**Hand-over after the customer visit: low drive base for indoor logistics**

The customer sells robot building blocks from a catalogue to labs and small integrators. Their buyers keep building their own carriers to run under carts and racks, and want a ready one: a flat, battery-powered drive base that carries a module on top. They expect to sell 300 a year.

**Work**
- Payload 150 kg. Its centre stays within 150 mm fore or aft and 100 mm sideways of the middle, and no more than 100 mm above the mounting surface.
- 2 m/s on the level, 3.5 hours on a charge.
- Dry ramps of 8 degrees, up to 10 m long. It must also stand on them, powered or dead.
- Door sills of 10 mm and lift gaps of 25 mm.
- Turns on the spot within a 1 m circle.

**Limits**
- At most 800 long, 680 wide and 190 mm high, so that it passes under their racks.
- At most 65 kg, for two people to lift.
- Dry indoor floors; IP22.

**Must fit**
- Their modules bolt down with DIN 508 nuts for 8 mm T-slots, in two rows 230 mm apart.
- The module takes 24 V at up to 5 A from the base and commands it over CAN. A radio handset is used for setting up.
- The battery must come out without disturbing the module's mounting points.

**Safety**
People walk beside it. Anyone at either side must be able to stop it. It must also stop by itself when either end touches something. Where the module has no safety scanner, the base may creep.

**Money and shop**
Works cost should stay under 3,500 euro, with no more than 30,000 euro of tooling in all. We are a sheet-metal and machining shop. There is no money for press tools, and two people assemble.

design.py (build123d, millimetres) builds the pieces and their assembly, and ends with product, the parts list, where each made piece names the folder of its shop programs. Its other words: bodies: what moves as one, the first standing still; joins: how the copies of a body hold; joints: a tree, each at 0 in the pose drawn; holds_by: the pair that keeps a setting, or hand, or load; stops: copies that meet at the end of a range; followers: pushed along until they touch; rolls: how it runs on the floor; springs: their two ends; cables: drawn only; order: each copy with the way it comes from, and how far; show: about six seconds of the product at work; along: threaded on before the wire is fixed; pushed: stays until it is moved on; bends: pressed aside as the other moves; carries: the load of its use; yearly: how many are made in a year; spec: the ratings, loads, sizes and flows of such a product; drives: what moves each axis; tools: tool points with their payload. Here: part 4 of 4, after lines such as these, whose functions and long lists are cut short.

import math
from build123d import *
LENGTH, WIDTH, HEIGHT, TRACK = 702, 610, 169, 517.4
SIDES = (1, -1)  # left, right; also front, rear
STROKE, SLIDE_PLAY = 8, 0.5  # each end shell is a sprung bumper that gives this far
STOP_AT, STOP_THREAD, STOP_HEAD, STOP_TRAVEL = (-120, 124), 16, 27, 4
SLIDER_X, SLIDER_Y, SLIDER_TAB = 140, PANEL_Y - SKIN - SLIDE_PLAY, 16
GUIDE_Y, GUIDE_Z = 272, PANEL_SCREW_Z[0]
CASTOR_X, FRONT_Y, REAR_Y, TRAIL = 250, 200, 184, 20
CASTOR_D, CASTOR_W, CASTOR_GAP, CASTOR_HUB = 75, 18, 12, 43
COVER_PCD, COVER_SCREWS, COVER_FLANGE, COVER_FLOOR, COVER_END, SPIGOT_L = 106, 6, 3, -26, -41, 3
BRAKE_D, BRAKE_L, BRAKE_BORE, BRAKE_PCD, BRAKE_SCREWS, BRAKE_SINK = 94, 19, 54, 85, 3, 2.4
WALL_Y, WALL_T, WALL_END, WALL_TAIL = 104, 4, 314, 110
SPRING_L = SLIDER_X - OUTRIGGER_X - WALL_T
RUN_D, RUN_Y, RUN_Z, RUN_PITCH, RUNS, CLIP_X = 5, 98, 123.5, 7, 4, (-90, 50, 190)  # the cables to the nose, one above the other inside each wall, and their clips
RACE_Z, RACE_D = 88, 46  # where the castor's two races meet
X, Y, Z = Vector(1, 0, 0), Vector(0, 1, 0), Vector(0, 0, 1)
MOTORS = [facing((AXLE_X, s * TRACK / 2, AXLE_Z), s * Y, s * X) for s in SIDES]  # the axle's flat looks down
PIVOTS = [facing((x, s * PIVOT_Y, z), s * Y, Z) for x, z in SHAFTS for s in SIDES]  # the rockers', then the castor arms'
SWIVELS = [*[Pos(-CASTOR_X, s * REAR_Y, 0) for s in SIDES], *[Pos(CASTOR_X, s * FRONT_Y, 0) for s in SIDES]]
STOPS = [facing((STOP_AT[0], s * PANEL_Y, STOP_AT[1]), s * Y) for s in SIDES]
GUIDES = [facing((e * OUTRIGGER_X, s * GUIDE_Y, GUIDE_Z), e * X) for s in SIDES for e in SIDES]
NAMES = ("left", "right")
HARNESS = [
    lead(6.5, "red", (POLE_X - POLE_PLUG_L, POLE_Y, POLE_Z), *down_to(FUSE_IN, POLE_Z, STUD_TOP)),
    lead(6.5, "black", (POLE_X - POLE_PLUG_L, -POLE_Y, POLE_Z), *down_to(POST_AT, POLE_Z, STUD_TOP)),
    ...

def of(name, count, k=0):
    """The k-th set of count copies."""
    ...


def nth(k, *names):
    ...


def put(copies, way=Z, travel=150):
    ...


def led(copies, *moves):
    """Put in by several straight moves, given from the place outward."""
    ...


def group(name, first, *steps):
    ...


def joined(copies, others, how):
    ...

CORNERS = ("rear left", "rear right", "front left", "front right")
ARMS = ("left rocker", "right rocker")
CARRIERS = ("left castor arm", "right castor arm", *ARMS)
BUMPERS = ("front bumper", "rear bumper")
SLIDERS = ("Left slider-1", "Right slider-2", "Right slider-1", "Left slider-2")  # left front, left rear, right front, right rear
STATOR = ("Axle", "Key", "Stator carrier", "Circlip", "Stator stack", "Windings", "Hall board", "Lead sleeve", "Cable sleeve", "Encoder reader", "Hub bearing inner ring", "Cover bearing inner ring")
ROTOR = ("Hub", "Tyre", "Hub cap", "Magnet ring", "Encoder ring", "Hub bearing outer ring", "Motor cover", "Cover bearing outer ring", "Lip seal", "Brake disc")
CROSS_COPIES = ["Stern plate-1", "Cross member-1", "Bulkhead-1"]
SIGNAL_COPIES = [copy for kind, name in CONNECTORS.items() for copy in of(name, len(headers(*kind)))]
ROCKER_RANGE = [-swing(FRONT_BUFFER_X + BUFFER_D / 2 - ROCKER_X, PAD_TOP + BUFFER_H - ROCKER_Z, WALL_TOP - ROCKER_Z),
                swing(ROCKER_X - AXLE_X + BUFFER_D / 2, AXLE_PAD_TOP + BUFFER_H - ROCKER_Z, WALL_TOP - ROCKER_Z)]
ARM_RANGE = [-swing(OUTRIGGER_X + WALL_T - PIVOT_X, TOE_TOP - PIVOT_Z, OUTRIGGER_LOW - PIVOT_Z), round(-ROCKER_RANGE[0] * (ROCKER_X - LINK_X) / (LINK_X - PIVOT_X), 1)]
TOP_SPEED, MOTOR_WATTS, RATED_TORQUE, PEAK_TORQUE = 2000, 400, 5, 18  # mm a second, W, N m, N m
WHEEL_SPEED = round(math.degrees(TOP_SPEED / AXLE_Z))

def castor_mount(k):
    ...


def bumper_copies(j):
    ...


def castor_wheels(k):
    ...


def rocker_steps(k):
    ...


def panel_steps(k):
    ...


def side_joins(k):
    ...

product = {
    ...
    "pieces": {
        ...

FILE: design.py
        "Runner": {"bought": "STANDOFF M4x5"}, "Guide screw": {"bought": "ISO4762 M5x70"}, "Guide nut": {"bought": "ISO4035 M5"},
        "Brake screw": {"bought": "ISO7380 M4x20"}, "Anchor screw": {"bought": "ISO4762 M5x10"},
        "Rib screw": {"bought": "ISO7380 M4x6", "finish": "stainless steel"}, "Stay screw": {"bought": "ISO7380 M4x8", "finish": "stainless steel"},
    },
    "bodies": {
        "frame": ["Floor tray-1"],
        **{ARMS[k]: nth(k, "Pivot tube", "Axle pad", "Link pad", "Front pad", "Link buffer", "Axle seat", "Axle cap", "Brake plate", "Brake body", *STATOR) + nth(k + 2, "Lead sleeve") + castor_mount(k + 2)
           + [copy for name, count in (("Rocker cheek", 2), ("Bush", 2), ("Buffer", 2), ("Dowel", 2), ("Clamp screw", 4), ("Brake screw", BRAKE_SCREWS), ("Anchor screw", 2), ("Reader screw", 2), ("Hall latch", 3))
              for copy in of(name, count, k)] for k in (0, 1)},
        **{CARRIERS[k]: nth(k, "Castor arm", "Arm tube", "Castor pad") + of("Bush", 2, k + 2) + castor_mount(k) for k in (0, 1)},
        **{BUMPERS[j]: bumper_copies(j) for j in (0, 1)},
        **{f"{NAMES[k]} wheel": nth(k, *ROTOR) + of("Cover screw", COVER_SCREWS, k) for k in (0, 1)},
        **{f"{corner} fork": nth(k, "Castor fork") for k, corner in enumerate(CORNERS)},
        **{f"{corner} castor": castor_wheels(k) for k, corner in enumerate(CORNERS)},
        **{f"{NAMES[k]} stop button": nth(k, "Stop button head") for k in (0, 1)},
    },
    # Screws in steel and aluminium go in with medium threadlocker, the clamp screws at 9 N m. The motor covers sit on liquid gasket.
    "joins": [
        *side_joins(0), *side_joins(1), *joined("Floor tray-1", CROSS_COPIES, "weld"),
        *joined("Deck-1", of("Clinch nut", 6, 1), "press"), *joined("Electronics plate-1", of("Standoff", 8), "press"),  # clinched like the panels' nuts
        *[join for n in range(4) for join in joined(SLIDERS[n], of("Runner", 3, n), "press")],  # likewise
        *joined("Floor tray-1", [*of("Foam pad", 2), "Safety edge-1"], "glue"), *joined("Stern plate-1", "Safety edge-2", "glue"),  # adhesive tape
        *joined("Electronics plate-1", "Radio receiver-1", "glue"), *joined("Wall-1", "Nose connector-1", "glue"), *joined("Hatch-1", "Hatch gasket-1", "glue"),
        *joined("Controller board-1", SIGNAL_COPIES, "solder"), *joined("Power board-1", of("Power connector", 5), "solder"), *joined("Rear panel-1", "Battery gauge-1", "snap"),
        *joined("Main fuse-1", "Feed fuse-1", "press"),
        *joined("Lamp bezel-1", of("Lamp pane", 3), "glue"), *joined("Front shell-1", ["Kick plate-1", "Lamp bezel-1"], "glue"), *joined("Rear shell-1", "Kick plate-2", "glue"),
    ],
    "joints": [
        # The floor under their wheels sets the arms. The foot or the crest of an 8 degree ramp turns a rocker 4.1 degrees.
        *[{"name": ARMS[k], "type": "hinge", "on": "frame", "moves": ARMS[k], "at": list(PIVOTS[k].position), "axis": list(Y), "range": ROCKER_RANGE, "holds_by": "load"} for k in (0, 1)],
        *[{"name": CARRIERS[k], "type": "hinge", "on": "frame", "moves": CARRIERS[k], "at": list(PIVOTS[k + 2].position), "axis": list(Y), "range": ARM_RANGE, "holds_by": "load"} for k in (0, 1)],
        *[{"name": f"{NAMES[k]} wheel", "type": "hinge", "on": ARMS[k], "moves": f"{NAMES[k]} wheel", "at": list(MOTORS[k].position), "axis": list(Y)} for k in (0, 1)],
        *[{"name": f"{corner} swivel", "type": "hinge", "on": CARRIERS[k], "moves": f"{corner} fork", "at": list(SWIVELS[k].position + Z * RACE_Z), "axis": list(Z)} for k, corner in enumerate(CORNERS)],
        *[{"name": f"{corner} castor", "type": "hinge", "on": f"{corner} fork", "moves": f"{corner} castor", "at": list(SWIVELS[k].position + X * TRAIL + Z * CASTOR_D / 2), "axis": list(Y)} for k, corner in enumerate(CORNERS)],
        *[{"name": f"{NAMES[k]} stop button", "type": "slide", "on": "frame", "moves": f"{NAMES[k]} stop button", "at": list(STOPS[k].position), "axis": list(-SIDES[k] * Y), "range": [0, STOP_TRAVEL],
           "holds_by": nth(k, "Stop button head", "Stop button body")} for k in (0, 1)],
        # A knock on a corner slews the shell in its slots, so that the near end of the edge opens.
        *[{"name": BUMPERS[j], "type": "slide", "on": "frame", "moves": BUMPERS[j], "at": [e * SLIDER_X, 0, GUIDE_Z], "axis": list(-e * X), "range": [0, STROKE]} for j, e in enumerate(SIDES)],
    ],
    "stops": [
        *[{"joint": ARMS[k], "at": at, "between": [buffer, f"Top bar-{k + 1}"]} for k in (0, 1) for at, buffer in zip(ROCKER_RANGE, of("Buffer", 2, k))],
        *[{"joint": CARRIERS[k], "at": ARM_RANGE[0], "between": [f"Castor arm-{k + 1}", of("Outrigger", 2, k)[0]]} for k in (0, 1)],
        *[{"joint": BUMPERS[n % 2], "at": 0, "between": [SLIDERS[n], f"Guide screw-{n + 1}"]} for n in range(4)],
        *[{"joint": BUMPERS[n % 2], "at": STROKE, "between": [of("Runner", 3, n)[1], f"{NAMES[n // 2].title()} panel-1"]} for n in range(4)],
    ],
    "followers": [{"joint": CARRIERS[k], "between": nth(k, "Castor arm", "Link buffer"), "pushed": True} for k in (0, 1)],  # the link lifts the toe; the load on the castor presses it down again
    "springs": [{"copy": f"Bumper spring-{n + 1}", "from": ["frame", list((place * Pos(0, 0, WALL_T)).position)], "to": [BUMPERS[n % 2], list((place * Pos(0, 0, WALL_T + SPRING_L)).position)]}
                for n, place in enumerate(GUIDES)],
    "bends": [["Safety edge-1", "Front shell-1"], ["Safety edge-2", "Rear shell-1"]],
    # Direct drive. The spring brakes hold the base whenever it stands, is stopped or has no power: 15 N m each, against 8.8 laden on the 8 degree slope.
    # Fully laden, each wheel needs 1.3 N m on the level and 10.1 on the 8 degree slope. rated is what the sealed motor gives without end;
    # it gives 12.5 N m (400 W) for a minute and 10.1 for 90 s, and the drive reads its thermistor and parks on the brakes before it is hot.
    "drives": [{"joint": f"{NAMES[k]} wheel", "by": nth(k, "Stator stack", "Magnet ring"), "rated": RATED_TORQUE, "peak": PEAK_TORQUE, "speed": WHEEL_SPEED, "brake": True} for k in (0, 1)],
    # The controller ramps at 1 m/s2; steps and ramps are taken nose first, at 0.3 m/s, but the way down a ramp at 0.1 m/s.
    # On the level, the bumpers stop the laden base from 0.1 m/s within their stroke. A host may drive faster only with a scanner on the safety socket, in place of the bridging plug.
    "tools": [{"on": "Deck-1", "at": [0, 0, HEIGHT], "payload_kg": 150}],
    "rolls": {"along": list(X), "wheels": [*[[f"{NAMES[k]} wheel", f"Tyre-{k + 1}"] for k in (0, 1)], *[[f"{corner} castor", *of("Castor tread", 2, k)] for k, corner in enumerate(CORNERS)]]},
    "carries": [{"on": of("Rail", 2), "newtons": 1472}],
    # Rails
    #   Battery, 25.2 V (29.4 full), 60 A: plus plug, 10 mm2, fuse block; minus plug, 10 mm2, minus post. Either plug, under the hatch, isolates it.
    #   Drives, 24 V, held to 2 x 26 A: main fuse (60 A), contactor, 6 mm2 red to each servo drive, 6 mm2 black back to the post.
    #   Power board, 24 V, from the feed fuse (15 A) and the post, 2.5 mm2: charge socket (15 A fuse); power switch (7.5 A), then accessory socket (5 A) and controller (2 A).
    #   Controller: 5 V 1 A for receiver and gauge, 3.3 V for its chips, a tilt sensor among them, whose reading is corrected for the wheels' acceleration.
    # Loads and inputs
    #   Each motor: three 2.5 mm2 phases, 25 A and 36 A for seconds, from its servo drive, in the motor cable and through the axle.
    #   Each Hall board and encoder reader (5 V) and each thermistor (red): to its servo drive, in the same cable.
    #   Each brake resistor (white): on its drive's chopper, which opens at 31 V and takes 290 W; braking from full speed on the level, each drive returns 206 W at first.
    #   Each wheel brake, 24 V 0.83 A (brown): lifted by its drive's brake output, through the motor plug; it closes when the wheel has stood for a second, or the drive is dead.
    #   Each drive's eight-core cable (violet): second CAN bus, both stop channels, both limit inputs, precharge.
    #   Stop buttons (yellow): one contact of each in channel A, from plus, and one in channel B, from minus. Either channel makes both drives brake at 1.2 m/s2, or 0.3 down a ramp, for 1.7 s at most.
    #   Safety socket (yellow, six cores): two floating contacts of the load's scanner lie in series with the two channels; the third pair tells the controller of the bridging plug.
    #   Contactor coil, 24 V 0.17 A (brown), and precharge: fed through two switches in series, each on an RC timer of one channel.
    #     So 2 to 3.5 s after a stop the drives and the brakes' coils are cut off, whatever the software does; the controller cuts sooner, once the wheels stand.
    #     It closes the contactor only after a reset, with both channels whole, the mirror contact (brown) closed and the drives precharged.
    #   Safety edges (orange): the front one opens both drives' forward limit input, the rear one the reverse; the base brakes, and can only back away.
    #     Their plugs use different pins, so that swapped leads read as two pressed edges.
    #   Lamp board, 24 V 0.1 A (white), and status lamp (green): switched by the controller, through the grey cable (three cores, one plus for both) and the nose connector.
    #   Host CAN: accessory socket (violet). Aerial: coax to the receiver.
    "cables": HARNESS,
    "order": [
        {"put": ["Floor tray-1"]}, put(CROSS_COPIES), put(of("Wall", 2)),
        *[put(of("Shaft boss", 2, k) + of("Outrigger", 2, k), SIDES[k] * Y, 60) for k in (0, 1)], put(of("Top bar", 2), Z, 40),
        *[put(f"Grommet-{k + 1}", SIDES[k] * Y, 20) for k in (0, 1)], put(of("Cross shaft", 2), Y, 480), put(of("Set screw", 4), -Z, 20),
        *[led(nth(k, "Servo drive"), -12 * s * Y, 150 * Z) for k, s in enumerate(SIDES)], put(["Main fuse-1", "Contactor-1", "Minus post-1"]), put(of("Floor screw", 14)),
        put(of("Brake resistor", 2), X, 130), put(of("Resistor screw", 4), X, 130),
        *rocker_steps(0), *rocker_steps(1), *[led(nth(k, "Motor plug"), 10 * s * Y, -60 * Z) for k, s in enumerate(SIDES)],
        group("controller", "Controller board-1", put(SIGNAL_COPIES, Z, 20)), group("power", "Power board-1", put(of("Power connector", 5), Z, 30)),
        group("electronics", "Electronics plate-1", put(of("Standoff", 8), -Z, 20), put(["@controller"], Z, 30), put(["@power"], Z, 30), put(of("Board screw", 8), Z, 30), put("Radio receiver-1", Z, 30)),
        put("@electronics"), put(of("Plate screw", 4)),
        group("rear", "Rear panel-1", put(["Power switch-1", "Battery gauge-1", "Aerial-1"], -X, 40), put(["Accessory socket-1", "Safety socket-1", "Charge socket-1"], X, 30),
              put(["Power switch nut-1", "Aerial nut-1"], X, 40), put(["Accessory socket nut-1", "Safety socket nut-1", "Charge socket nut-1"], -X, 30)),
        put("@rear", -X, 100), put(of("Rear panel screw", 4), -X, 30), put("Bridging plug-1", -X, 90),
        put("Safety edge-1", X, 20), put("Safety edge-2", -X, 20), put("Nose connector-1", Z, 100),
        put([*of("Foam pad", 2), "Foam pad-3", "Foam pad-5"]), put(["Foam pad-4", "Foam pad-6"]), *[put(of("Cable clip", len(CLIP_X), k), -s * Y, 20) for k, s in enumerate(SIDES)],
        *panel_steps(0), *panel_steps(1),
        group("lamp", "Lamp bezel-1", put(of("Lamp pane", 3), X, 50), put("Lamp board-1", -X, 30), put(of("Lamp board screw", 2), -X, 30)),
        group("nose", "Front shell-1", put("@lamp", -X, 230), put("Kick plate-1", X, 20), put(["Status lamp body-1", "Status lamp lens-1"], X, 30), put("Status lamp nut-1", -X, 30),
              put("Rib bar-1", -X, 30), put(of("Rib screw", 2), -Z, 20)),
        group("tail", "Rear shell-1", put("Kick plate-2", -X, 20), put("Rib bar-2", X, 30), put(of("Rib screw", 2, 1), -Z, 20)),
        put("@nose", X, 240), put("@tail", -X, 240), *[put(of("Shell screw", 6, k), SIDES[k] * Y, 30) for k in (0, 1)],
        group("deck", "Deck-1", put(of("Clinch nut", 6, 1), -Z, 10)), put("@deck", Z, 60), put(of("Deck screw", 6), Z, 30),
        *[step for k in (0, 1) for step in (group(f"{NAMES[k]} rail", f"Rail-{k + 1}", *[put(cap, e * X, 30) for cap, e in zip(of("Rail cap", 2, k), SIDES)]), put(f"@{NAMES[k]} rail", Z, 40))],
        put(of("Rail screw", 10), Z, 40),
        put("Battery-1"), put(of("Battery strap", 2)), put(of("Strap screw", 4)), put("Feed fuse-1"), *[led(nth(k, "Battery plug"), -12 * X, -20 * s * Y, 80 * Z) for k, s in enumerate(SIDES)],
        group("hatch", "Hatch-1", put("Hatch gasket-1", -Z, 10)), put("@hatch", Z, 40), put(of("Hatch screw", 6), Z, 30),
    ],
    "show": [
        {"light": True, "seconds": 0.3},
        {"move": {"roll": -400}, "seconds": 1.8},
        {"move": {f"{corner} swivel": 180 for corner in CORNERS}, "seconds": 0.8},
        {"move": {"roll": 400}, "seconds": 2.6},
        {"move": {"front bumper": STROKE}, "seconds": 0.3},
        {"move": {"right stop button": STOP_TRAVEL}, "seconds": 0.4},
    ],
    "spec": {"size": [LENGTH, WIDTH, HEIGHT], "grams": 55000, "volts": 24, "watts": 2 * MOTOR_WATTS, "ip": 22, "run_hours": 3.5},
}
